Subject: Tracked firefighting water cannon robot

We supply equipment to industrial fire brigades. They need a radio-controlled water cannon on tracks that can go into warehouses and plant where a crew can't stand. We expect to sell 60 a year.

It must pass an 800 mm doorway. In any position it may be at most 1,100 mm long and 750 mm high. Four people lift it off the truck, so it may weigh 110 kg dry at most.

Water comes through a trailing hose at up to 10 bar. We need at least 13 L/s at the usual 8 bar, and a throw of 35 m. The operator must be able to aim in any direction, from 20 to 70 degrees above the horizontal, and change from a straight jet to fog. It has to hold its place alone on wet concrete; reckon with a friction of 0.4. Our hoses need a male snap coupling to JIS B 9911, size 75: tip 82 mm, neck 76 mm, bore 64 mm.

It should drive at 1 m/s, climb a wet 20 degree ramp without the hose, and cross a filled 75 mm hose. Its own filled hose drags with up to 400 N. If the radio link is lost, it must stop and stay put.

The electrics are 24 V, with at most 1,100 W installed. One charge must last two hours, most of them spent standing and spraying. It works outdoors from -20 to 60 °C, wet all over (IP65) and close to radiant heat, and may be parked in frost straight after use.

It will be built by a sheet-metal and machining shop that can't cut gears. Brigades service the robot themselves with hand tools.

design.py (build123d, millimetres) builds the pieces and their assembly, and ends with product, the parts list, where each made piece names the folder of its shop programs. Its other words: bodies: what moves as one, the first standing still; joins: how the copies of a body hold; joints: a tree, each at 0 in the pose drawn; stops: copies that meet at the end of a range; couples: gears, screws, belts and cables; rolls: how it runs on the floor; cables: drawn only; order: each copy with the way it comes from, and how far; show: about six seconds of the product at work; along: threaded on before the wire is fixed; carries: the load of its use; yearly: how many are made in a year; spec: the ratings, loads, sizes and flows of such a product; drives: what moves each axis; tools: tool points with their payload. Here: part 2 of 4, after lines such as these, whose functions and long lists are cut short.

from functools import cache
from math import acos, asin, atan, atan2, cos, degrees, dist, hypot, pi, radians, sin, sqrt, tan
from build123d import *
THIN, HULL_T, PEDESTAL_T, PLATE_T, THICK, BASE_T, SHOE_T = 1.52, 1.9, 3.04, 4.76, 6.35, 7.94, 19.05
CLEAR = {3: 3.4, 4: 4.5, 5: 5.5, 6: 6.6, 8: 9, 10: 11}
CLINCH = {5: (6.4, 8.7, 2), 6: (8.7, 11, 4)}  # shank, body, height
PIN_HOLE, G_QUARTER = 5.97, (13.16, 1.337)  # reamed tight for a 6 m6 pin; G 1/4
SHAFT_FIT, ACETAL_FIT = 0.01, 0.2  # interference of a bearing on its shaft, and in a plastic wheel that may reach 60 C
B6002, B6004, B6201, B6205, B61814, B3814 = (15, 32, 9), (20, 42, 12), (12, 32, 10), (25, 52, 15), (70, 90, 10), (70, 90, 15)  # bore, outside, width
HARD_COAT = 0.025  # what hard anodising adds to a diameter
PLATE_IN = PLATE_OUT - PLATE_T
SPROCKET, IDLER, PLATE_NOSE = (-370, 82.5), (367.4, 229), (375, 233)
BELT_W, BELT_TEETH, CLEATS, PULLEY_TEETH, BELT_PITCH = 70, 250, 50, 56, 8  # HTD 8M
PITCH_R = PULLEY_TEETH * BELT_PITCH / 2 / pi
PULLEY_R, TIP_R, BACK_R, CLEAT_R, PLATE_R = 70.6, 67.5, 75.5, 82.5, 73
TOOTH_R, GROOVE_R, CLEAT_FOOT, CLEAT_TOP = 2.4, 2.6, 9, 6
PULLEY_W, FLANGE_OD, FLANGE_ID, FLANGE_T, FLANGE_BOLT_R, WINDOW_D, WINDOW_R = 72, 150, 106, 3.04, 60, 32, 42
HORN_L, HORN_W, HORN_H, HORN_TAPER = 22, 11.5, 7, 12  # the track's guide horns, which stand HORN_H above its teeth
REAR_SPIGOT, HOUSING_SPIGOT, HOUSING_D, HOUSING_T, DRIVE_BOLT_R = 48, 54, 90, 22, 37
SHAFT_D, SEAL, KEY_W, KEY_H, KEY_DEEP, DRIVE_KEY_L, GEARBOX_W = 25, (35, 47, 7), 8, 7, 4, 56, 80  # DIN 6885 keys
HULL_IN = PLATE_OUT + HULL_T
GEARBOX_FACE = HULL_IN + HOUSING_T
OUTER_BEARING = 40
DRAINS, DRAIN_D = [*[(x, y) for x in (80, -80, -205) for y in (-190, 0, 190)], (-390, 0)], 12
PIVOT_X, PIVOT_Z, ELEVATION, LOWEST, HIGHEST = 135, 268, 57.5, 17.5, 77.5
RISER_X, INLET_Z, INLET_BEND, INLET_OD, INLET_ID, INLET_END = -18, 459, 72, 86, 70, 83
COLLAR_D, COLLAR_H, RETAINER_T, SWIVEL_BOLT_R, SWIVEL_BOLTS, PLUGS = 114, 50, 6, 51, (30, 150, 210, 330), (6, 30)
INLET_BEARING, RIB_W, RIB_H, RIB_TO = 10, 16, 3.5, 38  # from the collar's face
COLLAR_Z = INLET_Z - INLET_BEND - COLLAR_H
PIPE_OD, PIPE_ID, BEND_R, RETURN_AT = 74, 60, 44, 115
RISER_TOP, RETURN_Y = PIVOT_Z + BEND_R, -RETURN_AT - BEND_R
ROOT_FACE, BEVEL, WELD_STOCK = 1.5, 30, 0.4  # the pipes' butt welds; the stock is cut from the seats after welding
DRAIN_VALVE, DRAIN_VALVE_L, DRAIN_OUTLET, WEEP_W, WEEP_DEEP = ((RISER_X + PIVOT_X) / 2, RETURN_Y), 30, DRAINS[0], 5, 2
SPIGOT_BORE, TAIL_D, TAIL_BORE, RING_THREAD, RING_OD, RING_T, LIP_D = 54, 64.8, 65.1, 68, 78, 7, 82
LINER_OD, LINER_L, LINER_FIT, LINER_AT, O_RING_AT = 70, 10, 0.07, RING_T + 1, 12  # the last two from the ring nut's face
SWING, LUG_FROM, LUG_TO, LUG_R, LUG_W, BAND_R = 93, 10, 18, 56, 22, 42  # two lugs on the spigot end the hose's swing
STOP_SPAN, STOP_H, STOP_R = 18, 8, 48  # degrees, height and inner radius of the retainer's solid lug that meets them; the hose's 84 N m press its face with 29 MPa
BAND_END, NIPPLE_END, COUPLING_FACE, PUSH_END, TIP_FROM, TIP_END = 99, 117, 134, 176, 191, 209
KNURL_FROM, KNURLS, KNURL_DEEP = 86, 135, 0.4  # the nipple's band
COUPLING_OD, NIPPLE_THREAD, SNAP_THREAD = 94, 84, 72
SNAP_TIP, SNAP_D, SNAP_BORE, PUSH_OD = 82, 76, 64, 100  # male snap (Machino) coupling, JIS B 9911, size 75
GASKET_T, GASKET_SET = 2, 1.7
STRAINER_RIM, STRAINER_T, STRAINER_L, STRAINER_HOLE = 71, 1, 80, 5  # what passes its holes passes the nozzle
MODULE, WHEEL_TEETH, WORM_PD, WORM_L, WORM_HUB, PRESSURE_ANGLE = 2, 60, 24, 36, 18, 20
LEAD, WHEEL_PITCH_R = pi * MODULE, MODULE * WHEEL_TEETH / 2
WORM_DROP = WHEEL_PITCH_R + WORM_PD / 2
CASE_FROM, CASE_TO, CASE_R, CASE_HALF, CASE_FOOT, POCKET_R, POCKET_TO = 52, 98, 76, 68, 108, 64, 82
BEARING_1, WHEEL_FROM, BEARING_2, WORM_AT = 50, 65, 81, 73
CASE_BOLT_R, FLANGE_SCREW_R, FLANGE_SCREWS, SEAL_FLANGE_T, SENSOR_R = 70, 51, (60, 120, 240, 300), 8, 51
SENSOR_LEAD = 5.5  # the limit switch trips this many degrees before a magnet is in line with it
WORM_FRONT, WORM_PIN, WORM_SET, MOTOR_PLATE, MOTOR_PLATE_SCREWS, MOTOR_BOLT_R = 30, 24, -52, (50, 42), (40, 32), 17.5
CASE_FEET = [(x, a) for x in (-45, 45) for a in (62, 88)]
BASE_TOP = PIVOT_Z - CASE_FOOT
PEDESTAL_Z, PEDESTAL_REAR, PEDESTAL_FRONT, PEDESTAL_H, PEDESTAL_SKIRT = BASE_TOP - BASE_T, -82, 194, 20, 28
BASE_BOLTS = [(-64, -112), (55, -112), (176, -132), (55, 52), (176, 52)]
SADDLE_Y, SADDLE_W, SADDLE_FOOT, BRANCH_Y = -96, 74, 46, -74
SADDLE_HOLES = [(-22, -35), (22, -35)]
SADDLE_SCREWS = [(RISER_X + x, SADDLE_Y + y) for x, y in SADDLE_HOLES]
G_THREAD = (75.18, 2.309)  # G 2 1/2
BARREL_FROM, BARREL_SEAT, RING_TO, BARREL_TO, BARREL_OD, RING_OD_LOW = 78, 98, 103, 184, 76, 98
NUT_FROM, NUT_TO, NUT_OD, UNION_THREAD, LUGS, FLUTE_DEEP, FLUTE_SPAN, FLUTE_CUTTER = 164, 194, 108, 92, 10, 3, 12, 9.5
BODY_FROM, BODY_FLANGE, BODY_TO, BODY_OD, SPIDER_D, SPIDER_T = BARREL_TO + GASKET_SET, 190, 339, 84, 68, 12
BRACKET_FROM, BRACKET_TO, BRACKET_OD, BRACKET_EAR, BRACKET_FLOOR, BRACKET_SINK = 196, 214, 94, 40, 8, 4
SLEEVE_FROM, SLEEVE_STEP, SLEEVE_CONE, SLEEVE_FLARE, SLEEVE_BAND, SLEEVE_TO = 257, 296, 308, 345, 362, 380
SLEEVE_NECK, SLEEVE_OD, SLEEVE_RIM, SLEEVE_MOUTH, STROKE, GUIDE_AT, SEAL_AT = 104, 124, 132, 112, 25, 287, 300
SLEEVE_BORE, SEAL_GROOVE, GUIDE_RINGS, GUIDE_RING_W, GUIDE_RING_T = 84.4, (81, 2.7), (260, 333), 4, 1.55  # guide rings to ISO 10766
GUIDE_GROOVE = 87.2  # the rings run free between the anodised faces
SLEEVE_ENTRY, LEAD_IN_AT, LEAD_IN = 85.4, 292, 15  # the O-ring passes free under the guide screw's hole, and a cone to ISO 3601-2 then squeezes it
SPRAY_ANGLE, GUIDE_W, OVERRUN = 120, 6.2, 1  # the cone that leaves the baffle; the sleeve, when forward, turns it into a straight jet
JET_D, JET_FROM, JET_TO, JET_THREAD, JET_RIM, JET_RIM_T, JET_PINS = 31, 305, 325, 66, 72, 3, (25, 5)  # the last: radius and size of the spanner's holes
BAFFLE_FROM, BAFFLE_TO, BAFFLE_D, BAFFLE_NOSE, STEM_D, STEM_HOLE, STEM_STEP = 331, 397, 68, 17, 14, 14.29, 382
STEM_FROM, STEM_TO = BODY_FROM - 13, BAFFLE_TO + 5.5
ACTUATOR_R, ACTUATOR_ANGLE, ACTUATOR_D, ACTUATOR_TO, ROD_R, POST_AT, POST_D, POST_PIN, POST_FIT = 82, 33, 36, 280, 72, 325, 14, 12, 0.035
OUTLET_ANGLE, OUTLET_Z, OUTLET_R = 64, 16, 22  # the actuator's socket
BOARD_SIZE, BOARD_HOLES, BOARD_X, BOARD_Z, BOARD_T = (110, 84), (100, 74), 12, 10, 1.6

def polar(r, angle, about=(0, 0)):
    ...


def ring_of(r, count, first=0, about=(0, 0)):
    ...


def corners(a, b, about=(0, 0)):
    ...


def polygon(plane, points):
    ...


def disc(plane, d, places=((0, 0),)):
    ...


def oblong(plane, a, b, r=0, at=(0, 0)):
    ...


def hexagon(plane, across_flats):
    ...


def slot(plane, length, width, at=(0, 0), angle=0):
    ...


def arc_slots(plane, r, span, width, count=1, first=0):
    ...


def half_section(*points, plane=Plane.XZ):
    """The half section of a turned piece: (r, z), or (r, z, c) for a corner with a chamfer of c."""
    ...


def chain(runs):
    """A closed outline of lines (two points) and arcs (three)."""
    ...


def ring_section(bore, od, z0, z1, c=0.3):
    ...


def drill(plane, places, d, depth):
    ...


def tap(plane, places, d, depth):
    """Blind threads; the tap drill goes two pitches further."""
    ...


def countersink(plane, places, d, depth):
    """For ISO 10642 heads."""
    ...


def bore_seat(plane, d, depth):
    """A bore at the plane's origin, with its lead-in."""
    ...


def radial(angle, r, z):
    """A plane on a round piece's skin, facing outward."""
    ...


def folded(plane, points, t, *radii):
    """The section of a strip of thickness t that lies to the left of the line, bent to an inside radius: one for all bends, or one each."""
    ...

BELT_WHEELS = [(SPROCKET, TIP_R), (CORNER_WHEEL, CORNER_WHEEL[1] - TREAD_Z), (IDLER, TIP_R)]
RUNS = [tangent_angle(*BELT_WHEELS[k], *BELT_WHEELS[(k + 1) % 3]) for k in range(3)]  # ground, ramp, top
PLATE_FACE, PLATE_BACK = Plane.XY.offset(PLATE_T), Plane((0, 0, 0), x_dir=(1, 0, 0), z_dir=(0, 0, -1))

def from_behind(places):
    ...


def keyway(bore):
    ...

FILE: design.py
def make_pulley_flange():
    with BuildPart() as p:
        extrude(disc(Plane.XY, FLANGE_OD), FLANGE_T)
        drill(Plane.XY.offset(FLANGE_T), [(0, 0)], FLANGE_ID, FLANGE_T)
        countersink(Plane.XY.offset(FLANGE_T), ring_of(FLANGE_BOLT_R, 3), 4, FLANGE_T)
    return p.part


HUB_END = -GEARBOX_FACE - GEARBOX_W - 1
SHAFT_END, SHAFT_KEYS = HUB_END + 3, (0, HUB_END + 0.3 + DRIVE_KEY_L / 2)


def shaft_keyways():
    """The sprocket's, and the gearbox's, which is open at the end: the shaft is drawn in through its bearing before that key is slid in."""
    return [slot(radial(0, SHAFT_D / 2, z - over / 2), DRIVE_KEY_L + over, KEY_W) for z, over in zip(SHAFT_KEYS, (0, KEY_W))]


def make_drive_shaft():
    r, half, end = SHAFT_D / 2, PULLEY_W / 2, OUTER_BEARING + B6004[2]
    inner, shoulder = SHAFT_END, -GEARBOX_FACE + B6205[2]
    with BuildPart() as p:
        revolve(half_section((0, inner), (r, inner, 1), (r, -GEARBOX_FACE - 1), (r + SHAFT_FIT / 2, -GEARBOX_FACE), (r + SHAFT_FIT / 2, shoulder),
                             (SEAL[0] / 2, shoulder, 1.5), (SEAL[0] / 2, -half, 0.5), (r, -half),
                             (r, half - 0.5, 0.5), (B6004[0] / 2, half - 0.5), (B6004[0] / 2, end, 0.5), (0, end)), Axis.Z)
        tap(PLATE_BACK.offset(-inner), [(0, 0)], 10, 20)
        for outline in shaft_keyways():
            extrude(outline, -KEY_DEEP, mode=Mode.SUBTRACT)
    return p.part


def make_shaft_end_washer():
    with BuildPart() as p:
        extrude(disc(Plane.XY, 34), THICK)
        drill(Plane.XY.offset(THICK), [(0, 0)], CLEAR[10], THICK)
    return p.part


def make_bearing_housing():
    z0, z1, seat = -GEARBOX_FACE, -PLATE_IN, -GEARBOX_FACE + B6205[2] + 0.2
    with BuildPart() as p:
        revolve(half_section((B6205[1] / 2, z0, 0.5), (HOUSING_D / 2, z0, 1), (HOUSING_D / 2, -HULL_IN), (HOUSING_SPIGOT / 2, -HULL_IN), (HOUSING_SPIGOT / 2, z1, 0.5),
                             (SEAL[1] / 2, z1, 0.7), (SEAL[1] / 2, z1 - SEAL[2]), (20.5, z1 - SEAL[2]), (20.5, seat), (B6205[1] / 2, seat)), Axis.Z)
        drill(Plane.XY.offset(-HULL_IN), ring_of(DRIVE_BOLT_R, 4, 45), CLEAR[8], HOUSING_T)
    return p.part


BELT_ARCS = [(RUNS[(k + 1) % 3] - RUNS[k]) % 360 for k in range(3)]  # round the corner wheel, the idler and the sprocket
BELT_SPANS = [sqrt(dist(BELT_WHEELS[k][0], BELT_WHEELS[(k + 1) % 3][0]) ** 2 - (BELT_WHEELS[k][1] - BELT_WHEELS[(k + 1) % 3][1]) ** 2) for k in range(3)]
BELT_L = sum(BELT_SPANS) + sum(radians(BELT_ARCS[k]) * (BELT_WHEELS[(k + 1) % 3][1] + PITCH_R - TIP_R) for k in range(3))


def on_belt(s, r):
    """The point at s along the pitch line, at the height that has radius r on a pulley, and the outward direction there."""
    s %= BELT_L
    for k in range(3):
        (a, ra), (b, rb) = BELT_WHEELS[k], BELT_WHEELS[(k + 1) % 3]
        if s <= BELT_SPANS[k]:
            return polar(s, RUNS[k] + 90, polar(ra + r - TIP_R, RUNS[k], a)), RUNS[k]
        turn = degrees((s - BELT_SPANS[k]) / (rb + PITCH_R - TIP_R))
        if turn <= BELT_ARCS[k] + 1e-6:
            return polar(rb + r - TIP_R, RUNS[k] + turn, b), RUNS[k] + turn
        s -= BELT_SPANS[k] + radians(BELT_ARCS[k]) * (rb + PITCH_R - TIP_R)


def tooth_angle(wheel):
    """The direction of the track's tooth that lies in the middle of a pulley's wrap."""
    spots = [on_belt(k * BELT_L / BELT_TEETH, PITCH_R) for k in range(BELT_TEETH)]
    wrapped = [angle for at, angle in spots if abs(dist(at, wheel) - PITCH_R) < 1e-6]
    return wrapped[len(wrapped) // 2] if wheel == IDLER else wrapped[len(wrapped) // 2 + 1]


def make_track():  # bought; its teeth are round where the HTD form is nearly so, and its cords aren't drawn
    tooth, cleat = BELT_L / BELT_TEETH, BELT_L / CLEATS
    at = lambda s, r: on_belt(s, r)[0]
    inside = [run for k in range(BELT_TEETH) for s in [k * tooth] for run in (
        [at(s - TOOTH_R, PULLEY_R), at(s, TIP_R), at(s + TOOTH_R, PULLEY_R)], [at(s + TOOTH_R, PULLEY_R), at(s + tooth - TOOTH_R, PULLEY_R)])]
    outside = []
    for s in (k * cleat for k in range(CLEATS)):
        tip, angle = on_belt(s, CLEAT_R)
        rib = [at(s - CLEAT_FOOT / 2, BACK_R), polar(CLEAT_TOP / 2, angle - 90, tip), polar(CLEAT_TOP / 2, angle + 90, tip), at(s + CLEAT_FOOT / 2, BACK_R)]
        outside += [*zip(rib, rib[1:]), [rib[-1], at(s + cleat / 2, BACK_R), at(s + cleat - CLEAT_FOOT / 2, BACK_R)]]
    with BuildPart() as p:
        extrude(Face(chain(outside), [chain(inside)]), BELT_W / 2, both=True)
        feet = [Plane((*foot, 0), x_dir=(*polar(1, angle + 90), 0), z_dir=(*polar(-1, angle), 0)) for foot, angle in (on_belt(k * cleat, PITCH_R + 1) for k in range(CLEATS))]
        extrude([oblong(foot, HORN_L, HORN_W).face() for foot in feet], PITCH_R + 1 - TIP_R + HORN_H, taper=HORN_TAPER)
    return p.part


# ---------------------------------------------------------------- waterway
def bent_pipe(d, radius, z=0):
    """A quarter bend in the xz plane, from (0, 0, z) heading up to (-radius, 0, z + radius) heading back."""
    return dict(profiles=disc(Plane.XY.offset(z), d), axis=Axis((-radius, 0, z), (0, -1, 0)), revolution_arc=90)


ROOT_R = PIPE_ID / 2 + ROOT_FACE
BEVEL_R = ROOT_R + 6.3  # the point of the cutter that bevels the elbows
ELBOW_ENDS = [PLATE_BACK, Plane((-BEND_R, 0, BEND_R), z_dir=(-1, 0, 0))]


def weld_end(z, way, r=PIPE_OD / 2):
    """A half section's bevelled end at z, from the bore out to r; the piece lies toward way."""
    return [(PIPE_ID / 2, z), (ROOT_R, z), (r, z + way * (r - ROOT_R) * tan(radians(BEVEL)))]


def make_pipe_elbow():
    with BuildPart() as p:
        revolve(**bent_pipe(PIPE_OD, BEND_R))
        revolve(**bent_pipe(PIPE_ID, BEND_R), mode=Mode.SUBTRACT)
        for end in ELBOW_ENDS:
            revolve(half_section(*weld_end(0, -1, BEVEL_R)[1:], (2 * BEVEL_R - ROOT_R - 0.5, 0.1), plane=Plane(end.origin, end.x_dir, -end.y_dir)), Axis(end.origin, end.z_dir), mode=Mode.SUBTRACT)
    return p.part


def tapped_pipe(length, *branches):
    with BuildPart() as p:
        revolve(half_section(*weld_end(0, 1), *weld_end(length, -1)[::-1]), Axis.Z)
        for branch in branches:
            drill(branch, [(0, 0)], G_QUARTER[0], 12)
    return p.part


DRAIN_PORT = radial(180, PIPE_OD / 2, DRAIN_VALVE[0] - RISER_X - BEND_R)
SPRAY_PORT, GAUGE_PORT = (radial(angle, PIPE_OD / 2, -BRANCH_Y - BEND_R) for angle in (0, 90))


def make_return_pipe():  # the drain valve hangs under it, at the waterway's lowest level
    return tapped_pipe(PIVOT_X - RISER_X - 2 * BEND_R, DRAIN_PORT)


def make_riser_pipe():
    return tapped_pipe(RETURN_AT - BEND_R, SPRAY_PORT, GAUGE_PORT)


SEAT_R = (B3814[0] - HARD_COAT + SHAFT_FIT) / 2  # of the spigots, before they are anodised


def spigot_tail(z, stock=0):
    """From the last bearing's face at z: the ring nut's thread and the tail with its O-ring groove."""
    seat, thread, tail, groove, end = SEAT_R + stock, RING_THREAD / 2, TAIL_D / 2, z + O_RING_AT, z + LINER_AT + LINER_L - 1
    return [(seat, z - 2, 0.5 + stock), (thread - 1, z - 2), (thread - 1, z + 1), (thread, z + 1), (thread, z + RING_T, 1), (tail, z + RING_T),
            (tail, groove - 2), (30, groove - 2), (30, groove + 2), (tail, groove + 2), (tail, end, 1), (SPIGOT_BORE / 2, end, 0.5)]


INLET_NUT, OUTLET_NUT = INLET_BEARING + B3814[2], BEARING_2 + B61814[2]  # the ring nuts' faces, from the collar's face and from the middle plane
SPIGOT_NUT, SHOULDER_R = COLLAR_Z - RISER_TOP + INLET_NUT, 38


def inlet_spigot_blank(band=LUG_R):
    """As turned; band: the radius of the flange that the lugs are milled from."""
    seat = SPIGOT_NUT - B3814[2]
    flange = [(BAND_R, LUG_FROM), (band, LUG_FROM)][:1 + (band > BAND_R)]
    return turned((SPIGOT_BORE / 2, 6), *weld_end(0, 1), (PIPE_OD / 2, LUG_FROM - 3), *flange, (band, LUG_TO), (SHOULDER_R, LUG_TO), (SHOULDER_R, seat), (SEAT_R, seat), *spigot_tail(SPIGOT_NUT))


def swing_lugs():
    with BuildSketch(Plane.XY.offset(LUG_FROM)) as s:
        for side in (-1, 1):
            face = side * (180 - SWING - STOP_SPAN / 2)
            with Locations(polar(LUG_W / 2, face - side * 90, polar(LUG_R / 2, face))):
                Rectangle(LUG_R, LUG_W, rotation=face)
        Circle(LUG_R, mode=Mode.INTERSECT)
        Circle(BAND_R)
        fillet([v for v in s.vertices() if abs(hypot(v.X, v.Y) - BAND_R) < 0.01 and abs(v.Y) > 1], 5.5)
    return s.sketch


def make_inlet_spigot():
    with BuildPart() as p:
        add(inlet_spigot_blank(BAND_R))
        extrude(swing_lugs(), LUG_TO - LUG_FROM)
        drill(Plane.XY.offset(LUG_TO), [(0, 0)], SPIGOT_BORE, LUG_TO - LUG_FROM)
    return p.part


WHEEL_KEY_L = BEARING_2 - WHEEL_FROM - 0.6
WHEEL_KEYWAY = WHEEL_KEY_L + KEY_W + 0.6


def make_wheel_key():  # DIN 6885 B
    with BuildPart() as p:
        extrude(oblong(Plane.XY.offset(-KEY_DEEP), WHEEL_KEY_L, KEY_W), KEY_H)
    return p.part


def outlet_spigot_blank(stock=0):
    """stock: what stays on the bearings' seat and shoulder until it is welded."""
    return turned((SPIGOT_BORE / 2, BEND_R + 6), *weld_end(BEND_R, 1, SHOULDER_R), (SHOULDER_R, BEARING_1 + stock), (SEAT_R + stock, BEARING_1 + stock), *spigot_tail(OUTLET_NUT, stock))


def make_outlet_spigot():
    with BuildPart() as p:
        add(outlet_spigot_blank())
        extrude(slot(radial(0, B3814[0] / 2, WORM_AT), WHEEL_KEYWAY, KEY_W), -KEY_DEEP, mode=Mode.SUBTRACT)
    return p.part


NOTCH_CUTTER, NOTCH_SPAN, NOTCHES, NOTCH_H = 4.763, 5, 4, 4
NOTCH_AT = RING_OD / 2 - 2.5 + NOTCH_CUTTER / 2


def make_ring_nut():
    with BuildPart() as p:
        revolve(ring_section(RING_THREAD, RING_OD, 0, RING_T, 0.5), Axis.Z)
        extrude(arc_slots(Plane.XY.offset(RING_T), NOTCH_AT, NOTCH_SPAN, NOTCH_CUTTER, NOTCHES), -NOTCH_H, mode=Mode.SUBTRACT)  # open to the face, for a socket spanner
    return p.part


def make_seal_liner():  # the swivel's O-ring runs in it
    r = (LINER_OD + LINER_FIT) / 2
    return turned((TAIL_BORE / 2, 0, 1), (r, 0), (r, LINER_L, 0.5), (TAIL_BORE / 2, LINER_L))


def inlet_elbow_outside():
    """The casting's skin; the collar's face is z = 0 and the inlet points to -x."""
    r = COLLAR_D / 2
    with BuildPart() as p:
        with BuildSketch(Plane.XZ) as s:
            Polygon((0, -RIB_TO - 5), (r, -RIB_TO - 5), (r, COLLAR_H - 4.5), (INLET_OD / 2, COLLAR_H - 3.5), (INLET_OD / 2, COLLAR_H), (0, COLLAR_H), align=None)
            fillet([v for v in s.vertices() if COLLAR_H - 6 < v.Y < COLLAR_H - 1], 3)
        revolve(axis=Axis.Z)
        revolve(**bent_pipe(INLET_OD, INLET_BEND, COLLAR_H))
        extrude(disc(Plane.YZ.offset(-INLET_BEND), INLET_OD, [(0, COLLAR_H + INLET_BEND)]), INLET_BEND - INLET_END)
        extrude(slot(radial(0, r - 3, 0), 2 * RIB_TO, RIB_W), 3 + RIB_H, taper=15)
        fillet([e for e in p.edges(Select.LAST) if abs(hypot((e @ 0.5).X, (e @ 0.5).Y) - r) < 0.01 and abs((e @ 0.5).Y) < RIB_W / 2 + 1 and abs((e @ 0.5).Z) < RIB_TO + 1], 2)
        split(bisect_by=Plane.XY)
    return p.part


THROAT_D, COLLAR_SEAT = 64, B3814[1] + 2 * HARD_COAT


def make_inlet_elbow():
    seat, liner, end = INLET_NUT + 0.1, INLET_NUT + LINER_AT, Plane.YZ.offset(-INLET_END)
    with BuildPart() as p:
        add(inlet_elbow_outside())
        revolve(half_section((0, 0), (COLLAR_SEAT / 2 + 0.5, 0), (COLLAR_SEAT / 2, 0.5), (COLLAR_SEAT / 2, seat), (LIP_D / 2, seat), (LIP_D / 2, liner), (LINER_OD / 2, liner, 0.5),
                             (LINER_OD / 2, liner + LINER_L), (THROAT_D / 2, liner + LINER_L), (THROAT_D / 2, COLLAR_H - 5), (INLET_ID / 2, COLLAR_H), (0, COLLAR_H)), Axis.Z, mode=Mode.SUBTRACT)
        revolve(**bent_pipe(INLET_ID, INLET_BEND, COLLAR_H), mode=Mode.SUBTRACT)
        extrude(disc(end, INLET_ID, [(0, COLLAR_H + INLET_BEND)]), INLET_END - INLET_BEND, mode=Mode.SUBTRACT)
        extrude(disc(end, INLET_ID + 6, [(0, COLLAR_H + INLET_BEND)]), 4, mode=Mode.SUBTRACT)
        tap(PLATE_BACK, [polar(SWIVEL_BOLT_R, a) for a in SWIVEL_BOLTS], 5, 12)
        for z in PLUGS:  # grease goes in at the upper plug, through both rows of balls, and out at the lower; the races are a bought open bearing's
            tap(radial(0, COLLAR_D / 2 + RIB_H, z), [(0, 0)], 6, 8)
            drill(radial(0, COLLAR_D / 2 + RIB_H, z), [(0, 0)], 3, 21)
    return p.part


RETAINER_PILOT, GREASE_WAY = B3814[1] - 0.1, 4


def retainer_blank(lug=STOP_H):
    """As turned; lug: the height of the ring that the stop lug is milled from."""
    bore, r = SHOULDER_R + 0.5, COLLAR_D / 2
    ring = [(STOP_R, -RETAINER_T), (STOP_R, -RETAINER_T - lug)] if lug else []
    return turned((bore, -RETAINER_T, 0.5), *ring, (r, -RETAINER_T - lug), (r, 0), (RETAINER_PILOT / 2, 0), (RETAINER_PILOT / 2, INLET_BEARING, 0.5), (LIP_D / 2, INLET_BEARING), (LIP_D / 2, 0), (bore, 0))


def stop_lug():
    with BuildSketch(Plane.XY.offset(-RETAINER_T)) as s:
        Polygon((0, 0), *[polar(COLLAR_D, 180 + side * STOP_SPAN / 2) for side in (-1, 1)], align=None)
        Circle(COLLAR_D / 2, mode=Mode.INTERSECT)
        Circle(STOP_R, mode=Mode.SUBTRACT)
    return s.sketch


def make_swivel_retainer():  # it holds the collar down on the bearing; a leak drips out round the spigot
    with BuildPart() as p:
        add(retainer_blank(0))
        extrude(stop_lug(), -STOP_H)
        countersink(PLATE_BACK.offset(RETAINER_T), [polar(SWIVEL_BOLT_R, a) for a in SWIVEL_BOLTS], 5, RETAINER_T)
        drill(radial(0, RETAINER_PILOT / 2, PLUGS[0]), [(0, 0)], GREASE_WAY, 5)
    return p.part


def make_inlet_nipple():
    r, bore, rim, floor = NIPPLE_THREAD / 2, SNAP_BORE / 2, STRAINER_RIM / 2 + 0.15, NIPPLE_END - STRAINER_T
    with BuildPart() as p:
        revolve(half_section((INLET_ID / 2, INLET_END - 3.5), (INLET_ID / 2 + 2.9, INLET_END - 3.5, 0.5), (INLET_ID / 2 + 2.9, INLET_END), (INLET_OD / 2, INLET_END), (INLET_OD / 2, BAND_END - 0.5),
                             (r - 1.5, BAND_END - 0.5), (r - 1.5, BAND_END + 3.5), (r, BAND_END + 3.5), (r, NIPPLE_END, 1.3), (rim, NIPPLE_END), (rim, floor), (bore, floor), (bore, BAND_END)), Axis.Z)
        with BuildSketch(Plane.XY.offset(KNURL_FROM)):
            with PolarLocations(INLET_OD / 2, KNURLS, 180 / KNURLS):
                RegularPolygon(KNURL_DEEP, 4)
        extrude(amount=BAND_END - KNURL_FROM, mode=Mode.SUBTRACT)
    return p.part


COUPLING_SEAT, COUPLING_LUG = NIPPLE_END + GASKET_SET, (108, 119, 3)  # the lugs: from, to, high


def make_coupling_collar():
    r, thread, (z0, z1, high) = COUPLING_OD / 2, NIPPLE_THREAD / 2, COUPLING_LUG
    with BuildPart() as p:
        revolve(half_section((thread, BAND_END, 0.5), (r, BAND_END, 1), (r, z0), (r + high, z0), (r + high, z1), (r, z1), (r, COUPLING_FACE, 1.5), (SNAP_THREAD / 2, COUPLING_FACE, 0.5),
                             (SNAP_THREAD / 2, COUPLING_SEAT), (thread + 0.5, COUPLING_SEAT), (thread + 0.5, COUPLING_SEAT - 4), (thread, COUPLING_SEAT - 4)), Axis.Z)
        extrude(arc_slots(Plane.XY.offset(z0), r + FLUTE_CUTTER / 2, 162, FLUTE_CUTTER, 2, 90), z1 - z0, mode=Mode.SUBTRACT)  # leaves two spanner lugs
    return p.part


def make_coupling_spigot():
    r, thread = SNAP_D / 2, SNAP_THREAD / 2
    with BuildPart() as p:
        revolve(half_section((SNAP_BORE / 2, COUPLING_SEAT), (thread, COUPLING_SEAT, 1), (thread, COUPLING_FACE - 3), (thread - 1, COUPLING_FACE - 3), (thread - 1, COUPLING_FACE),
                             (r, COUPLING_FACE), (r, TIP_FROM), (SNAP_TIP / 2, TIP_FROM), (SNAP_TIP / 2, TIP_END, 1.5), (SNAP_BORE / 2, TIP_END, 0.5)), Axis.Z)
    return p.part


def make_push_ring():
    z, r = COUPLING_FACE + 1, SNAP_D / 2 + 0.1
    with BuildPart() as p:
        revolve(half_section((r, z, 0.3), (PUSH_OD / 2, z, 0.5), (PUSH_OD / 2, z + 3, 0.5), (SNAP_TIP / 2, z + 3), (SNAP_TIP / 2, PUSH_END, 0.5), (r, PUSH_END, 0.3)), Axis.Z)
    return p.part


def make_outlet_nipple():
    r, end = G_THREAD[0] / 2, BARREL_SEAT - GASKET_SET
    with BuildPart() as p:
        revolve(half_section(*weld_end(BEND_R, 1), (PIPE_OD / 2, BARREL_FROM - 8), (r - 2, BARREL_FROM - 8), (r - 2, BARREL_FROM - 4), (r, BARREL_FROM - 4),
                             (r, end, 1.5), (PIPE_ID / 2, end)), Axis.Z)
    return p.part


FLANGE_PILOT, PILOT_FROM = B61814[1] - 0.1, OUTLET_NUT + 0.2


def seal_flange_blank(stock=0):
    """stock: what stays on the pilot and the face until it is welded."""
    face, pilot, floor = CASE_TO + SEAL_FLANGE_T, FLANGE_PILOT / 2 + stock, OUTLET_NUT + LINER_AT
    return turned((LIP_D / 2, PILOT_FROM, 0.3), (pilot, PILOT_FROM, 0.5 + stock), (pilot, CASE_TO - stock), (FLANGE_SCREW_R + 7, CASE_TO - stock), (FLANGE_SCREW_R + 7, face, 1),
                  (PIPE_OD / 2 + 3, face), *weld_end(RETURN_AT, -1, PIPE_OD / 2 + 3)[::-1], (PIPE_ID / 2, floor), (LIP_D / 2, floor))


def weep_slot():
    return slot(Plane.XY.offset(CASE_TO + WEEP_DEEP), 26, WEEP_W, (0, -FLANGE_SCREW_R), 90)


def make_seal_flange():
    with BuildPart() as p:
        add(seal_flange_blank())
        bore_seat(PLATE_BACK.offset(-OUTLET_NUT - LINER_AT), LINER_OD, LINER_L)
        extrude(weep_slot(), PILOT_FROM - CASE_TO - WEEP_DEEP, mode=Mode.SUBTRACT)  # a leak runs out here, before it reaches the bearing and the gear
        drill(Plane.XY.offset(CASE_TO + SEAL_FLANGE_T), [polar(FLANGE_SCREW_R, a) for a in FLANGE_SCREWS], CLEAR[6], SEAL_FLANGE_T)
    return p.part


def make_saddle():
    top = PIVOT_Z - BASE_TOP
    with BuildPart() as p:
        extrude(folded(Plane.YZ, [(-SADDLE_FOOT, 0), (0, 0), (0, top - 20)], THICK, 10), SADDLE_W / 2, both=True)
        extrude(disc(Plane.XZ, PIPE_OD, [(0, top)]), THICK, mode=Mode.SUBTRACT)
        drill(Plane.XY.offset(THICK), SADDLE_HOLES, 6, THICK)
    return p.part


def make_monitor_base():
    with BuildPart() as p:
        with BuildSketch():
            Polygon((-76, -142), (PEDESTAL_FRONT - 4, -142), (PEDESTAL_FRONT - 4, 66), (40, 66), (-76, -95), align=None)
        extrude(amount=BASE_T)
        fillet(p.edges().filter_by(Axis.Z), 8)
        drill(Plane.XY.offset(BASE_T), BASE_BOLTS, 7, BASE_T)
        countersink(PLATE_BACK, from_behind([(PIVOT_X + x, -a) for x, a in CASE_FEET] + SADDLE_SCREWS), 6, BASE_T)
    return p.part


# ---------------------------------------------------------------- elevation gear, about its axis; x forward, y up
CASE_BOLTS = ring_of(CASE_BOLT_R, 4, 45)

CASE_END = Plane((-CASE_HALF, -WORM_DROP, WORM_AT), x_dir=(0, 1, 0), z_dir=(-1, 0, 0))
CASE_BOTTOM = Plane((0, -CASE_FOOT, 0), x_dir=(1, 0, 0), z_dir=(0, -1, 0))
PLATE_SCREWS = corners(*MOTOR_PLATE_SCREWS)
WORM_BORE = CASE_HALF + WORM_FRONT + B6201[2] + 0.1


def stop_slot():
    return arc_slots(Plane.XY.offset(POCKET_TO), SENSOR_R + 1, HIGHEST - LOWEST + 2, 8, 1, (HIGHEST + LOWEST) / 2 - ELEVATION)


def make_gear_case():
    front, back = Plane((0, 0, CASE_FROM), x_dir=(1, 0, 0), z_dir=(0, 0, -1)), Plane.XY.offset(CASE_TO)
    with BuildPart() as p:
        with BuildSketch(Plane.XY.offset(CASE_FROM)) as s:
            Circle(CASE_R)
            with Locations((0, -CASE_FOOT / 2)):
                Rectangle(2 * CASE_HALF, CASE_FOOT)
            fillet([v for v in s.vertices() if -CASE_R < v.Y < 0], 10)
        extrude(amount=CASE_TO - CASE_FROM)
        bore_seat(front, 2 * POCKET_R, POCKET_TO - CASE_FROM)
        bore_seat(back, SWIVEL_SEAT, CASE_TO - CASE_FROM)
        extrude(stop_slot(), 5, mode=Mode.SUBTRACT)
        bore_seat(CASE_END, B6002[1], WORM_BORE)
        drill(CASE_END, [(0, 0)], 24, WORM_BORE + 2)
        tap(CASE_END, PLATE_SCREWS, 4, 8)
        drill(back, CASE_BOLTS, CLEAR[5], CASE_TO - CASE_FROM)
        drill(back, CASE_BOLTS, 9, 3.5)
        tap(back, [polar(FLANGE_SCREW_R, a) for a in FLANGE_SCREWS], 6, 10)
        drill(back, [(WORM_SET, -WORM_DROP)], 8, CASE_TO - WORM_AT)
        tap(CASE_BOTTOM, CASE_FEET, 6, 14)
    return p.part


def make_gear_cover():
    boss = WHEEL_FROM - 1
    with BuildPart() as p:
        revolve(half_section((LIP_D / 2, BEND_R, 0.5), (CASE_R, BEND_R, 1), (CASE_R, CASE_FROM), (POCKET_R - 0.03, CASE_FROM), (POCKET_R - 0.03, CASE_FROM + 3, 0.5), (57, CASE_FROM + 3),
                             (57, boss, 0.5), (SWIVEL_SEAT / 2, boss, 0.5), (SWIVEL_SEAT / 2, BEARING_1), (LIP_D / 2, BEARING_1)), Axis.Z)
        drill(Plane.XY.offset(CASE_FROM), CASE_BOLTS, 5, CASE_FROM - BEND_R)
        drill(Plane.XY.offset(boss), [(-SENSOR_R, 0)], 6, boss - BEND_R)
    return p.part


WHEEL_FACE, BACKLASH, WHEEL_BORE, SWIVEL_SEAT = 14, 0.2, B61814[0] + 0.08, B61814[1] - 0.03
MAGNETS = [polar(SENSOR_R, 270 - (limit - ELEVATION)) for limit in (LOWEST - SENSOR_LEAD, HIGHEST + SENSOR_LEAD)]
WHEEL_PIN = polar(SENSOR_R + 1, 90)


WORM_ROOT, WORM_TIP, FLANK = WORM_PD / 2 - 1.25 * MODULE, WORM_PD / 2 + MODULE, tan(radians(PRESSURE_ANGLE))


def tooth_gap(z):
    """The section, at z from the wheel's middle, of the gap that the hob leaves beside the tooth on +x."""
    def flank(side, y):  # y: from the worm's axis toward the wheel's
        r = hypot(y, z)
        along = side * ((LEAD + BACKLASH) / 4 - (r - WORM_PD / 2) * FLANK) + LEAD * atan2(z, y) / 2 / pi
        touch = (y - WORM_PD / 2) / (side * FLANK * y / r + LEAD * z / 2 / pi / r**2)
        return polar(hypot(WORM_DROP - y, touch), degrees(atan2(touch, WORM_DROP - y) + (along - touch + LEAD / 2) / WHEEL_PITCH_R))

    deep, high = sqrt((WORM_TIP + MODULE / 2) ** 2 - z**2), WORM_ROOT - 0.5
    rise, fall = ([flank(side, y) for y in (deep, (deep + high) / 2, high)][::side] for side in (1, -1))
    return Pos(0, 0, WORM_AT + z) * Face(chain([rise, [rise[-1], fall[0]], fall, [fall[-1], rise[0]]]))


@cache
def worm_wheel():  # bought with its worm, and finish-bored by its supplier
    r, hub, rim = WHEEL_BORE / 2, RING_OD / 2, WHEEL_PITCH_R + 1.5 * MODULE
    z0, z1 = WORM_AT - WHEEL_FACE / 2, WORM_AT + WHEEL_FACE / 2
    gap = loft([tooth_gap(k * (WHEEL_FACE + 0.4) / 4) for k in range(-2, 3)])
    with BuildPart() as p:
        revolve(half_section((r, WHEEL_FROM, 0.5), (hub, WHEEL_FROM), (hub, z0), (rim, z0), (rim, z1), (hub, z1), (hub, BEARING_2), (r, BEARING_2, 0.5)), Axis.Z)
        revolve(disc(Plane.XZ, WORM_PD - 2 * MODULE, [(WORM_DROP, WORM_AT)]), Axis.Z, mode=Mode.SUBTRACT)  # the throat
        with PolarLocations(0, WHEEL_TEETH):
            add(gap, mode=Mode.SUBTRACT)
        extrude(keyway(B61814[0]), BEARING_2, mode=Mode.SUBTRACT)
        drill(Plane.XY.offset(z1), [WHEEL_PIN], PIN_HOLE, WHEEL_FACE)
        drill(Plane.XY.offset(z0 + 3), MAGNETS, 6.1, 3)
    return p.part


WORM_SHAFT_D, CROSS_PIN, CROSS_PIN_HOLE = B6201[0] - 0.02, (4, 16), 3.97


def worm():  # bought with its wheel; along +z forward from the middle of the mesh
    deep, floor = 2.25 * MODULE + 0.3, (LEAD + BACKLASH) / 4 - 1.25 * MODULE * FLANK
    groove = sweep(polygon(Plane.XZ, [(WORM_ROOT, -floor), (WORM_ROOT + deep, -floor - deep * FLANK), (WORM_ROOT + deep, floor + deep * FLANK), (WORM_ROOT, floor)]), Helix(LEAD, LEAD, WORM_PD / 2), is_frenet=True)
    bore, hub, half = B6201[0] / 2, WORM_HUB / 2, WORM_L / 2
    with BuildPart() as p:
        revolve(half_section((bore, -half, 0.5), (WORM_TIP, -half, 2), (WORM_TIP, half, 2), (hub, half), (hub, WORM_FRONT, 0.3), (bore, WORM_FRONT, 0.3)), Axis.Z)
        for k in range(-4, 4):
            add(Pos(0, 0, k * LEAD) * groove, mode=Mode.SUBTRACT)
        drill(radial(90, hub, WORM_PIN), [(0, 0)], CROSS_PIN[0], WORM_HUB)
    return p.part


def worm_shaft_blank(grinding=0):
    """As turned; grinding: the stock on its seats."""
    journal, r, hub, rear, end = (B6002[0] + SHAFT_FIT) / 2 + grinding, WORM_SHAFT_D / 2 + grinding, WORM_HUB / 2, B6002[2] - CASE_HALF, WORM_FRONT + B6201[2]
    return turned((0, -CASE_HALF + 1), (journal, -CASE_HALF + 1, 0.5 + grinding), (journal, rear), (hub, rear), (hub, -WORM_L / 2, 0.3), (r, -WORM_L / 2), (r, end, 1 + grinding), (0, end))


def make_worm_shaft():  # the worm sits against its shoulder, and its front end slides into its bearing
    with BuildPart() as p:
        add(worm_shaft_blank())
        drill(PLATE_BACK.offset(CASE_HALF - 1), [(0, 0)], 8.02, 26)
        drill(radial(90, WORM_HUB / 2, WORM_SET), [(0, 0)], 4, 7)
        drill(radial(90, WORM_SHAFT_D / 2, WORM_PIN), [(0, 0)], CROSS_PIN_HOLE, WORM_SHAFT_D)
    return p.part


def make_motor_plate():
    with BuildPart() as p:
        extrude(oblong(Plane.XY, *MOTOR_PLATE, 3), THICK)
        drill(Plane.XY.offset(THICK), [(0, 0)], 22.2, THICK)
        drill(Plane.XY.offset(THICK), PLATE_SCREWS, CLEAR[4], THICK)
        countersink(PLATE_BACK, [(s * MOTOR_BOLT_R, 0) for s in (-1, 1)], 4, THICK)
    return p.part


# ---------------------------------------------------------------- barrel and nozzle, along +z from the elevation axis; +x is their top
def flutes(od, z):
    return arc_slots(Plane.XY.offset(z), od / 2 - FLUTE_DEEP + FLUTE_CUTTER / 2, FLUTE_SPAN, FLUTE_CUTTER, LUGS, 180 / LUGS)


def make_barrel():
    thread, union, r, bore = G_THREAD[0] / 2, UNION_THREAD / 2, BARREL_OD / 2, PIPE_ID / 2
    with BuildPart() as p:
        revolve(half_section((thread, BARREL_FROM, 1), (RING_OD_LOW / 2, BARREL_FROM, 1), (RING_OD_LOW / 2, RING_TO), (r, RING_TO), (r, NUT_FROM + 3), (union, NUT_FROM + 3), (union, BARREL_TO, 1.3),
                             (bore, BARREL_TO), (bore, BARREL_SEAT), (thread + 0.5, BARREL_SEAT), (thread + 0.5, BARREL_SEAT - 4), (thread, BARREL_SEAT - 4)), Axis.Z)
        extrude(flutes(RING_OD_LOW, BARREL_FROM), RING_TO - BARREL_FROM, mode=Mode.SUBTRACT)
    return p.part


NUT_LOCK = (180, NUT_FROM + 11)


def make_union_nut():
    thread, lip = UNION_THREAD / 2, BODY_OD / 2 + 0.2
    with BuildPart() as p:
        revolve(half_section((thread, NUT_FROM, 1), (NUT_OD / 2, NUT_FROM, 1.5), (NUT_OD / 2, NUT_TO, 1.5), (lip, NUT_TO, 0.5), (lip, BODY_FLANGE), (thread + 0.3, BODY_FLANGE),
                             (thread + 0.3, BODY_FLANGE - 4), (thread, BODY_FLANGE - 4)), Axis.Z)
        extrude(flutes(NUT_OD, NUT_FROM), NUT_TO - NUT_FROM, mode=Mode.SUBTRACT)
        drill(radial(NUT_LOCK[0], NUT_OD / 2, NUT_LOCK[1]), [(0, 0)], 5, 10)
    return p.part


GUIDE_ANGLE, BRACKET_SCREWS, BRACKET_SCREW_AT = 90, (90, 150), (BRACKET_FROM + BRACKET_TO) / 2
FAR = -ACTUATOR_ANGLE  # the actuator's direction
SEAT_SLOPE = tan(radians(90 - SPRAY_ANGLE / 2))
JET_SEAT = JET_TO - JET_RIM_T


def guide_slot():
    return slot(radial(-GUIDE_ANGLE, BODY_OD / 2, GUIDE_AT - STROKE / 2), STROKE + 2 * OVERRUN + GUIDE_W, GUIDE_W)


def make_nozzle_body():
    r, bore, floor, seal_to, thread = BODY_OD / 2, PIPE_ID / 2, SEAL_GROOVE[0] / 2, SEAL_AT + SEAL_GROOVE[1], JET_THREAD / 2
    with BuildPart() as p:
        revolve(half_section((SPIDER_D / 2, BODY_FROM, 0.3), (44.75, BODY_FROM, 0.5), (44.75, BODY_FLANGE), (r, BODY_FLANGE), (r, SEAL_AT), (floor, SEAL_AT), (floor, seal_to), (r, seal_to),
                             (r, BODY_TO, 1), (JET_RIM / 2, BODY_TO, 0.5), (JET_RIM / 2, JET_SEAT), (thread, JET_SEAT, 0.5), (thread, JET_FROM + 3.5), (thread + 0.3, JET_FROM + 3.5),
                             (thread + 0.3, JET_FROM - 0.5), (bore, JET_FROM - 0.5), (bore, BODY_FROM + SPIDER_T), (SPIDER_D / 2, BODY_FROM + SPIDER_T)), Axis.Z)
        extrude(guide_slot(), -3.5, mode=Mode.SUBTRACT)
        for angle in BRACKET_SCREWS:
            tap(radial(-angle, r, BRACKET_SCREW_AT), [(0, 0)], 4, 7)
    return p.part


def make_nozzle_throat():  # screwed into the body with a pin spanner
    thread, rim, (pins, d) = JET_THREAD / 2, JET_RIM / 2 - 0.2, JET_PINS
    with BuildPart() as p:
        revolve(half_section((PIPE_ID / 2, JET_FROM), (thread, JET_FROM, 1), (thread, JET_SEAT - 3), (thread - 1.2, JET_SEAT - 3), (thread - 1.2, JET_SEAT), (rim, JET_SEAT), (rim, JET_TO, 0.5),
                             (JET_D / 2, JET_TO), (JET_D / 2, JET_SEAT)), Axis.Z)
        drill(Plane.XY.offset(JET_TO), ring_of(pins, 2, 90), d, d)
    return p.part


def make_spider():
    with BuildPart() as p:
        revolve(half_section((5.05, BODY_FROM), (SPIDER_D / 2 + 0.03, BODY_FROM, 0.3), (SPIDER_D / 2 + 0.03, BODY_FROM + SPIDER_T, 0.5), (5.05, BODY_FROM + SPIDER_T)), Axis.Z)
        extrude(arc_slots(Plane.XY.offset(BODY_FROM), 19.5, 46, 20, 3), SPIDER_T, mode=Mode.SUBTRACT)
    return p.part


def make_stem():
    z0, z1, end, r = STEM_FROM, BODY_FROM + SPIDER_T, STEM_TO, STEM_D / 2
    with BuildPart() as p:
        revolve(half_section((0, z0), (5, z0, 1), (5, z1 - 3), (3.9, z1 - 3), (3.9, z1), (r, z1), (r, STEM_STEP), (3.9, STEM_STEP), (3.9, STEM_STEP + 3), (5, STEM_STEP + 3), (5, end, 1), (0, end)), Axis.Z)
        drill(Plane.XY.offset(end), [(0, 0)], 5, 5)
    return p.part


def make_baffle():
    r, bore, nose = BAFFLE_D / 2, STEM_HOLE / 2, BAFFLE_NOSE / 2
    with BuildPart() as p:
        revolve(half_section((bore, BAFFLE_FROM), (nose, BAFFLE_FROM), (r, BAFFLE_FROM + (r - nose) * SEAT_SLOPE), (r, BAFFLE_TO, 1.5), (5, BAFFLE_TO), (5, STEM_STEP), (bore, STEM_STEP)), Axis.Z)
    return p.part


POST_SEAT = SLEEVE_OD / 2 - 1


def make_sleeve():
    bore, neck, r, rim, mouth = SLEEVE_BORE / 2, SLEEVE_NECK / 2, SLEEVE_OD / 2, SLEEVE_RIM / 2, SLEEVE_MOUTH / 2
    entry = SLEEVE_ENTRY / 2
    with BuildPart() as p:
        revolve(half_section((entry, SLEEVE_FROM, 0.5), (neck, SLEEVE_FROM, 1), (neck, SLEEVE_STEP), (r, SLEEVE_CONE), (r, SLEEVE_BAND - 2), (rim, SLEEVE_BAND + 1), (rim, SLEEVE_TO, 1),
                             (mouth, SLEEVE_TO, 4), (mouth, SLEEVE_FLARE + 14), (bore, SLEEVE_FLARE), (bore, LEAD_IN_AT + (entry - bore) / tan(radians(LEAD_IN))), (entry, LEAD_IN_AT)), Axis.Z)
        for z in GUIDE_RINGS:
            extrude(disc(Plane.XY.offset(z), GUIDE_GROOVE), GUIDE_RING_W, mode=Mode.SUBTRACT)
        drill(radial(-GUIDE_ANGLE, neck, GUIDE_AT), [(0, 0)], 6, 12)
        drill(radial(FAR, r, POST_AT), [(0, 0)], POST_D + 1, r - POST_SEAT)
        drill(radial(FAR, POST_SEAT, POST_AT), [(0, 0)], POST_PIN, POST_PIN + 1)
    return p.part


def make_sleeve_post():
    r, shank_r, eye = POST_D / 2, (POST_PIN + POST_FIT) / 2, ROD_R - POST_SEAT
    with BuildPart() as p:
        revolve(half_section((0, -POST_PIN), (shank_r, -POST_PIN, 0.8), (shank_r, 0), (r, 0), (r, eye + 7, 1), (0, eye + 7)), Axis.Z)
        for s in (-1, 1):
            extrude(oblong(Plane.YZ.offset(s * 5), POST_D, 14, at=(0, eye)), s * 3, mode=Mode.SUBTRACT)
        drill(radial(0, r, eye), [(0, 0)], CLEAR[6], POST_D)
    return p.part


ACTUATOR_AT, ACTUATOR_FOOT = polar(ACTUATOR_R, FAR), BRACKET_FROM + BRACKET_FLOOR
ACTUATOR_SCREWS = [polar(s * 10, FAR + 90, ACTUATOR_AT) for s in (-1, 1)]


def make_actuator_bracket():
    with BuildPart() as p:
        with BuildSketch(Plane.XY.offset(BRACKET_FROM)) as s:
            Circle(BRACKET_OD / 2)
            with Locations(polar(ACTUATOR_R / 2, FAR)):
                SlotCenterToCenter(ACTUATOR_R, BRACKET_EAR, rotation=FAR)
            fillet([v for v in s.vertices() if abs(hypot(v.X, v.Y) - BRACKET_OD / 2) < 0.01 and dist((v.X, v.Y), ACTUATOR_AT) < 50], 7)
        extrude(amount=BRACKET_TO - BRACKET_FROM)
        chamfer(p.faces().sort_by(Axis.Z)[-1].edges(), 1)
        drill(Plane.XY.offset(BRACKET_TO), [ACTUATOR_AT], ACTUATOR_D + 0.2, BRACKET_TO - ACTUATOR_FOOT)
        drill(Plane.XY.offset(BRACKET_TO), [(0, 0)], BODY_OD + 0.1, BRACKET_TO - BRACKET_FROM)
        drill(Plane.XY.offset(ACTUATOR_FOOT), ACTUATOR_SCREWS, CLEAR[4], BRACKET_FLOOR)
        drill(PLATE_BACK.offset(-BRACKET_FROM), from_behind(ACTUATOR_SCREWS), 7.5, BRACKET_SINK)
        for angle in BRACKET_SCREWS:
            drill(radial(-angle, BRACKET_OD / 2, BRACKET_SCREW_AT), [(0, 0)], CLEAR[4], 7)
    return p.part


def gasket(od, bore):
    with BuildPart() as p:
        extrude(disc(Plane.XY, od), GASKET_T / 2, both=True)
        extrude(disc(Plane.XY, bore), GASKET_T / 2, both=True, mode=Mode.SUBTRACT)
    return p.part


def make_barrel_gasket():
    return gasket(72, PIPE_ID)


def make_union_gasket():
    return gasket(88, PIPE_ID)


def make_coupling_gasket():
    return gasket(81, SNAP_BORE)


def make_controller_board():
    with BuildPart() as p:
        extrude(oblong(Plane.XY, *BOARD_SIZE, 3), BOARD_T)
        drill(Plane.XY.offset(BOARD_T), corners(*BOARD_HOLES), 3.2, BOARD_T)
    return p.part


# ---------------------------------------------------------------- standard parts; a sealed bearing is drawn as its two rings
SOCKET_KEY = {3: 2, 4: 2.5, 5: 3, 6: 4, 8: 5}
NUT = {6: (10, 5.2), 8: (13, 6.8), 10: (16, 8.4)}  # across flats, height


def shank(d, length):
    return [(d / 2, -length, min(0.12 * d, 0.6)), (0, -length)]


@cache
def button_screw(d, length):  # ISO 7380
    r, k = {3: 5.7, 4: 7.6, 5: 9.5, 6: 10.5, 8: 14}[d] / 2, 0.55 * d
    with BuildPart() as p:
        with BuildSketch(Plane.XZ):
            with BuildLine():
                Polyline((0.38 * d, k), (0, k), (0, -length), (d / 2 - 0.5, -length), (d / 2, 0.5 - length), (d / 2, 0), (r, 0), (r, 0.15 * k))
                RadiusArc((r, 0.15 * k), (0.38 * d, k), -1.05 * d)
            make_face()
        revolve(axis=Axis.Z)
        extrude(hexagon(Plane.XY.offset(k), SOCKET_KEY[d]), -0.6 * k, mode=Mode.SUBTRACT)
    return p.part


@cache
def cap_screw(d, length):  # ISO 4762
    r = {3: 5.5, 4: 7, 5: 8.5, 6: 10, 8: 13, 10: 16}[d] / 2
    with BuildPart() as p:
        revolve(half_section((0, d), (r, d, 0.1 * d), (r, 0), (d / 2, 0), *shank(d, length)), Axis.Z)
        extrude(hexagon(Plane.XY.offset(d), {3: 2.5, 4: 3, 5: 4, 6: 5, 8: 6, 10: 8}[d]), -0.55 * d, mode=Mode.SUBTRACT)
    return p.part


@cache
def sunk_screw(d, length):  # ISO 10642
    with BuildPart() as p:
        revolve(half_section((0, 0), (1.12 * d, 0), (d / 2, -0.62 * d), *shank(d, length)), Axis.Z)
        extrude(hexagon(Plane.XY, SOCKET_KEY[d]), -0.44 * d, mode=Mode.SUBTRACT)
    return p.part


@cache
def set_screw(d, length):  # ISO 4026
    with BuildPart() as p:
        revolve(half_section((0, 0), (d / 2, 0), *shank(d, length)), Axis.Z)
        extrude(hexagon(Plane.XY, d / 2), -0.39 * length, mode=Mode.SUBTRACT)
    return p.part


@cache
def hex_nut(d, across_flats, high, collar=0):
    r = across_flats / 2
    with BuildPart() as p:
        extrude(hexagon(Plane.XY, across_flats), high)
        revolve(half_section((0, 0), (r, 0), (1.2 * r, 0.14 * r), (1.2 * r, high - 0.14 * r), (r, high), (0, high)), Axis.Z, mode=Mode.INTERSECT)
        if collar:
            revolve(half_section((0, high), (0.94 * r, high), (0.8 * r, high + collar), (0, high + collar)), Axis.Z)
        drill(Plane.XY.offset(high + collar), [(0, 0)], d, high + collar)
    return p.part


def hex_bolt(d, length):  # ISO 4017
    with BuildPart() as p:
        add(hex_nut(d, NUT[d][0], 5.3))
        revolve(half_section((0, 5.3), (d / 2, 5.3), *shank(d, length)), Axis.Z)
    return p.part


def lock_nut(d):  # ISO 7040
    return hex_nut(d, *NUT[d], 0.3 * d)


def thin_nut(d):  # ISO 4035
    return hex_nut(d, NUT[d][0], d / 2)


def turned(*points):
    with BuildPart() as p:
        revolve(half_section(*points), Axis.Z)
    return p.part


def clinch_nut(d):
    neck, body, high = CLINCH[d]
    return turned((d / 2, -0.9), (neck / 2, -0.9), (neck / 2, 0), (body / 2, 0), (body / 2, high), (d / 2, high))


def rivet(d, grip):
    r, k = 0.875 * d, 0.6 * d
    with BuildPart() as p:
        with BuildSketch(Plane.XZ):
            with BuildLine():
                Polyline((r, 0), (d / 2, 0), (d / 2, -grip), (r, -grip))
                RadiusArc((r, 0), (0, k), -0.94 * d)
                RadiusArc((r, -grip), (0, -grip - k), 0.94 * d)
                Line((0, k), (0, -grip - k))
            make_face()
        revolve(axis=Axis.Z)
    return p.part


def pin(d, length, c=0.6):
    return turned((0, 0), (d / 2, 0, c), (d / 2, length, c), (0, length))


def bearing_split(size):
    return 39.5 if size in (B61814, B3814) else (size[0] + 0.32 * (size[1] - size[0])) / 2


def inner_ring(size):
    return turned((size[0] / 2, 0, 0.3), (bearing_split(size), 0), (bearing_split(size), size[2]), (size[0] / 2, size[2], 0.3))


def outer_ring(size):
    return turned((bearing_split(size) + 0.3, 0), (size[1] / 2, 0, 0.3), (size[1] / 2, size[2], 0.3), (bearing_split(size) + 0.3, size[2]))


def o_ring(bore, cord):
    with BuildPart() as p:
        Torus((bore + cord) / 2, cord / 2)
    return p.part


def shaft_seal():
    r, od, w = SEAL[0] / 2, SEAL[1] / 2, SEAL[2]
    return turned((od, 0, 0.5), (od, w), (od - 1.5, w), (od - 1.5, 1.5), (r + 1.8, 1.5), (r + 1.8, w - 1), (r - 0.25, w - 2), (r + 0.6, 2), (r - 0.2, 0.5), (r + 1, 0))


def guide_ring():  # its slit isn't drawn
    r, od = BODY_OD / 2 + 0.03, BODY_OD / 2 + GUIDE_RING_T
    return turned((r, 0, 0.3), (od, 0), (od, GUIDE_RING_W - 0.1), (r, GUIDE_RING_W - 0.1, 0.3))


def parallel_key(length):  # DIN 6885 A
    with BuildPart() as p:
        extrude(slot(Plane.XY.offset(-KEY_DEEP), length, KEY_W), KEY_H)
    return p.part


def gland():
    with BuildPart() as p:
        revolve(half_section((3.25, -8), (6, -8), (6, 5.5), (8.35, 5.5), (8.35, 16), (6, 22), (3.25, 22)), Axis.Z)
        add(hex_nut(12, 15, 3.5))
    return p.part


# ---------------------------------------------------------------- bought units; none of their insides is drawn
SIGNAL_GLAND = 25


def track_gearmotor():
    axis = Plane((45, 0, -GEARBOX_W / 2), x_dir=(0, 1, 0), z_dir=(1, 0, 0))
    with BuildPart() as p:
        extrude(disc(Plane.XY, 90), -GEARBOX_W)
        extrude(oblong(Plane.XY, 45, 90, at=(22.5, 0)), -GEARBOX_W)
        extrude(oblong(axis, 86, 80, 12), 125)
        extrude(disc(axis.offset(125), 78), 42)
        extrude(disc(axis.offset(167), 24), 8)
        extrude(disc(axis.offset(167), 13, [(0, SIGNAL_GLAND)]), 8)
        drill(Plane.XY, [(0, 0)], 40.2, GEARBOX_W)
        drill(Plane.XY, ring_of(DRIVE_BOLT_R, 4, 45), 8, 20)
    return p.part


def gearbox_output():
    with BuildPart() as p:
        r = SHAFT_D / 2 + 0.02
        revolve(half_section((r, -GEARBOX_W - 1, 0.3), (20, -GEARBOX_W - 1), (20, -1), (16, -1), (16, 0), (r, 0, 0.5)), Axis.Z)
        extrude(keyway(SHAFT_D), -GEARBOX_W - 1, mode=Mode.SUBTRACT)
    return p.part


AIM_MOTOR_L = 122


def elevation_gearmotor():
    with BuildPart() as p:
        revolve(half_section((4.05, -2), (11, -2), (11, 0), (21, 0, 0.5), (21, 52), (19, 52), (19, AIM_MOTOR_L, 2), (0, AIM_MOTOR_L), (0, 15), (4.05, 15)), Axis.Z)
        drill(PLATE_BACK, [(s * MOTOR_BOLT_R, 0) for s in (-1, 1)], 4, 9)
    return p.part


def elevation_shaft():
    with BuildPart() as p:
        add(turned((0, -30), (4, -30, 0.5), (4, 14.9), (0, 14.9)))
        extrude(oblong(Plane.XY.offset(-30), 10, 2, at=(0, -4)), 22, mode=Mode.SUBTRACT)
    return p.part


ROD_D, ROD_FROM, OUTLET = 10, 40, radial(OUTLET_ANGLE, OUTLET_R, OUTLET_Z)


def actuator_case():
    r, top = ACTUATOR_D / 2, ACTUATOR_TO - ACTUATOR_FOOT
    with BuildPart() as p:
        seam = top - 3  # under the end cap
        revolve(half_section((0, 0), (r, 0, 0.5), (r, seam - 0.5), (r - 0.5, seam), (r, seam + 0.5), (r, top, 1.2), (0, top)), Axis.Z)
        drill(Plane.XY.offset(top), [(ROD_R - ACTUATOR_R, 0)], ROD_D + 0.1, top - ROD_FROM + STROKE + 0.1)
        for s in (-1, 1):  # the end cap's screws
            drill(Plane.XY.offset(top), [(1, s * 11)], 6, 3)
            extrude(disc(Plane.XY.offset(top - 3), 5, [(1, s * 11)]), 2.5)
            extrude(hexagon(Plane((1, s * 11, top - 0.5)), 2.5), -1.5, mode=Mode.SUBTRACT)
        extrude(hexagon(OUTLET, 10), -6)
        drill(OUTLET, [(0, 0)], 8, 5)
        drill(PLATE_BACK, [(0, s * 10) for s in (-1, 1)], 4, 10)
    return p.part


ELBOW_H, ELBOW_L = 8, 9


def actuator_plug():
    with BuildPart() as p:
        revolve(half_section((0, -4.5), (4, -4.5, 0.4), (4, 0), (4.8, 0), (4.8, 3.5, 0.5), (3.8, 3.5), (3.8, ELBOW_H + 3.5, 1.5), (0, ELBOW_H + 3.5)), Axis.Z)
        extrude(disc(Plane.YZ, 6, [(0, ELBOW_H)]), -ELBOW_L, taper=4)
    return p.part


def actuator_rod():
    shoulder = POST_AT - 5 - ACTUATOR_FOOT
    return turned((0, ROD_FROM), (ROD_D / 2, ROD_FROM), (ROD_D / 2, shoulder), (3, shoulder), (3, shoulder + 19, 0.6), (0, shoulder + 19))


def button_body(*head):
    return turned((0, -44), (10, -44), (10, -14), (11, -14), (11, 0), (15, 0), (15, 1.5), *head)


def stop_button():
    return button_body((20, 1.5, 0.8), (20, 7, 1.2), (17, 7), (16, 6.2), (2.5, 6.2), (2.5, 7), (0, 7))


def power_button():
    return button_body((20, 1.5, 0.8), (20, 7, 1.2), (16, 7), (16, 4), (0, 4))


def button_lens():
    return turned((0, 4), (16, 4), (16, 6.4), (10, 6.4), (9, 7.2), (0, 7.2))


def signal_lamp():
    return turned((0, -18), (4, -18), (4, 0), (5.5, 0), (5.5, 7, 1), (2.5, 7), (2.5, 6), (0, 6))


def spray_nozzle():
    with BuildPart() as p:
        add(hex_nut(6, 21, 7))
        revolve(half_section((3, -22), (5.5, -22), (5.5, -12), (6.58, -12), (6.58, 7), (7.5, 7), (7.5, 12), (6, 12), (6, 19, 1), (2, 19), (0.8, 16), (3, 12)), Axis.Z)
    return p.part


def drain_valve():
    r = G_QUARTER[0] / 2
    with BuildPart() as p:
        extrude(hexagon(Plane.XY.offset(3), 17), 14)
        revolve(half_section((0, -6), (r, -6, 0.6), (r, 17), (7.5, 17), (7.5, DRAIN_VALVE_L, 1), (0, DRAIN_VALVE_L)), Axis.Z)
        drill(PLATE_BACK.offset(6), [(0, 0)], 8, 14)
    return p.part


GAUGE_L = 48


def pressure_transmitter():
    r = G_QUARTER[0] / 2
    with BuildPart() as p:
        extrude(hexagon(Plane.XY.offset(3), 22), 8)
        revolve(half_section((0, -6), (r, -6, 0.6), (r, 3), (10.5, 3), (10.5, GAUGE_L - 10, 1), (5, GAUGE_L - 10), (4, GAUGE_L), (0, GAUGE_L)), Axis.Z)
        drill(PLATE_BACK.offset(6), [(0, 0)], 3, 8)
    return p.part


def strainer():  # its rim lies under the coupling's gasket, and its cone points into the hose's end
    foot, tip, t, rows = SNAP_BORE / 2 - 1, 8, STRAINER_T, 9
    lean = atan2(foot - tip, STRAINER_L)
    wall = lambda r, z, a: Plane((*polar(r, a), z), z_dir=(*polar(cos(lean), a), sin(lean)))
    rings = [(foot + (tip - foot) * k / (rows + 1), STRAINER_L * k / (rows + 1)) for k in range(1, rows + 1)]
    with BuildPart() as p:
        revolve(half_section((foot - t, -t), (STRAINER_RIM / 2, -t), (STRAINER_RIM / 2, 0), (foot, 0), (tip, STRAINER_L), (0, STRAINER_L), (0, STRAINER_L - t), (tip - t, STRAINER_L - t), (foot - t, 0)), Axis.Z)
        extrude([disc(wall(r, z, 360 * (k + 0.5) / n), STRAINER_HOLE).face() for r, z in rings for n in [int(2 * pi * r / (1.6 * STRAINER_HOLE))] for k in range(n)], -2 * t, mode=Mode.SUBTRACT)
    return p.part


def grommet(sheet):
    r = DRAIN_D / 2
    return turned((4, -1.5), (r + 1, -1.5, 0.5), (r + 1, 0), (r, 0), (r, sheet), (r + 2, sheet), (r + 2, sheet + 1.5, 0.5), (4, sheet + 1.5))


MANIFOLD_PORTS = (235, 305, 180, 0)
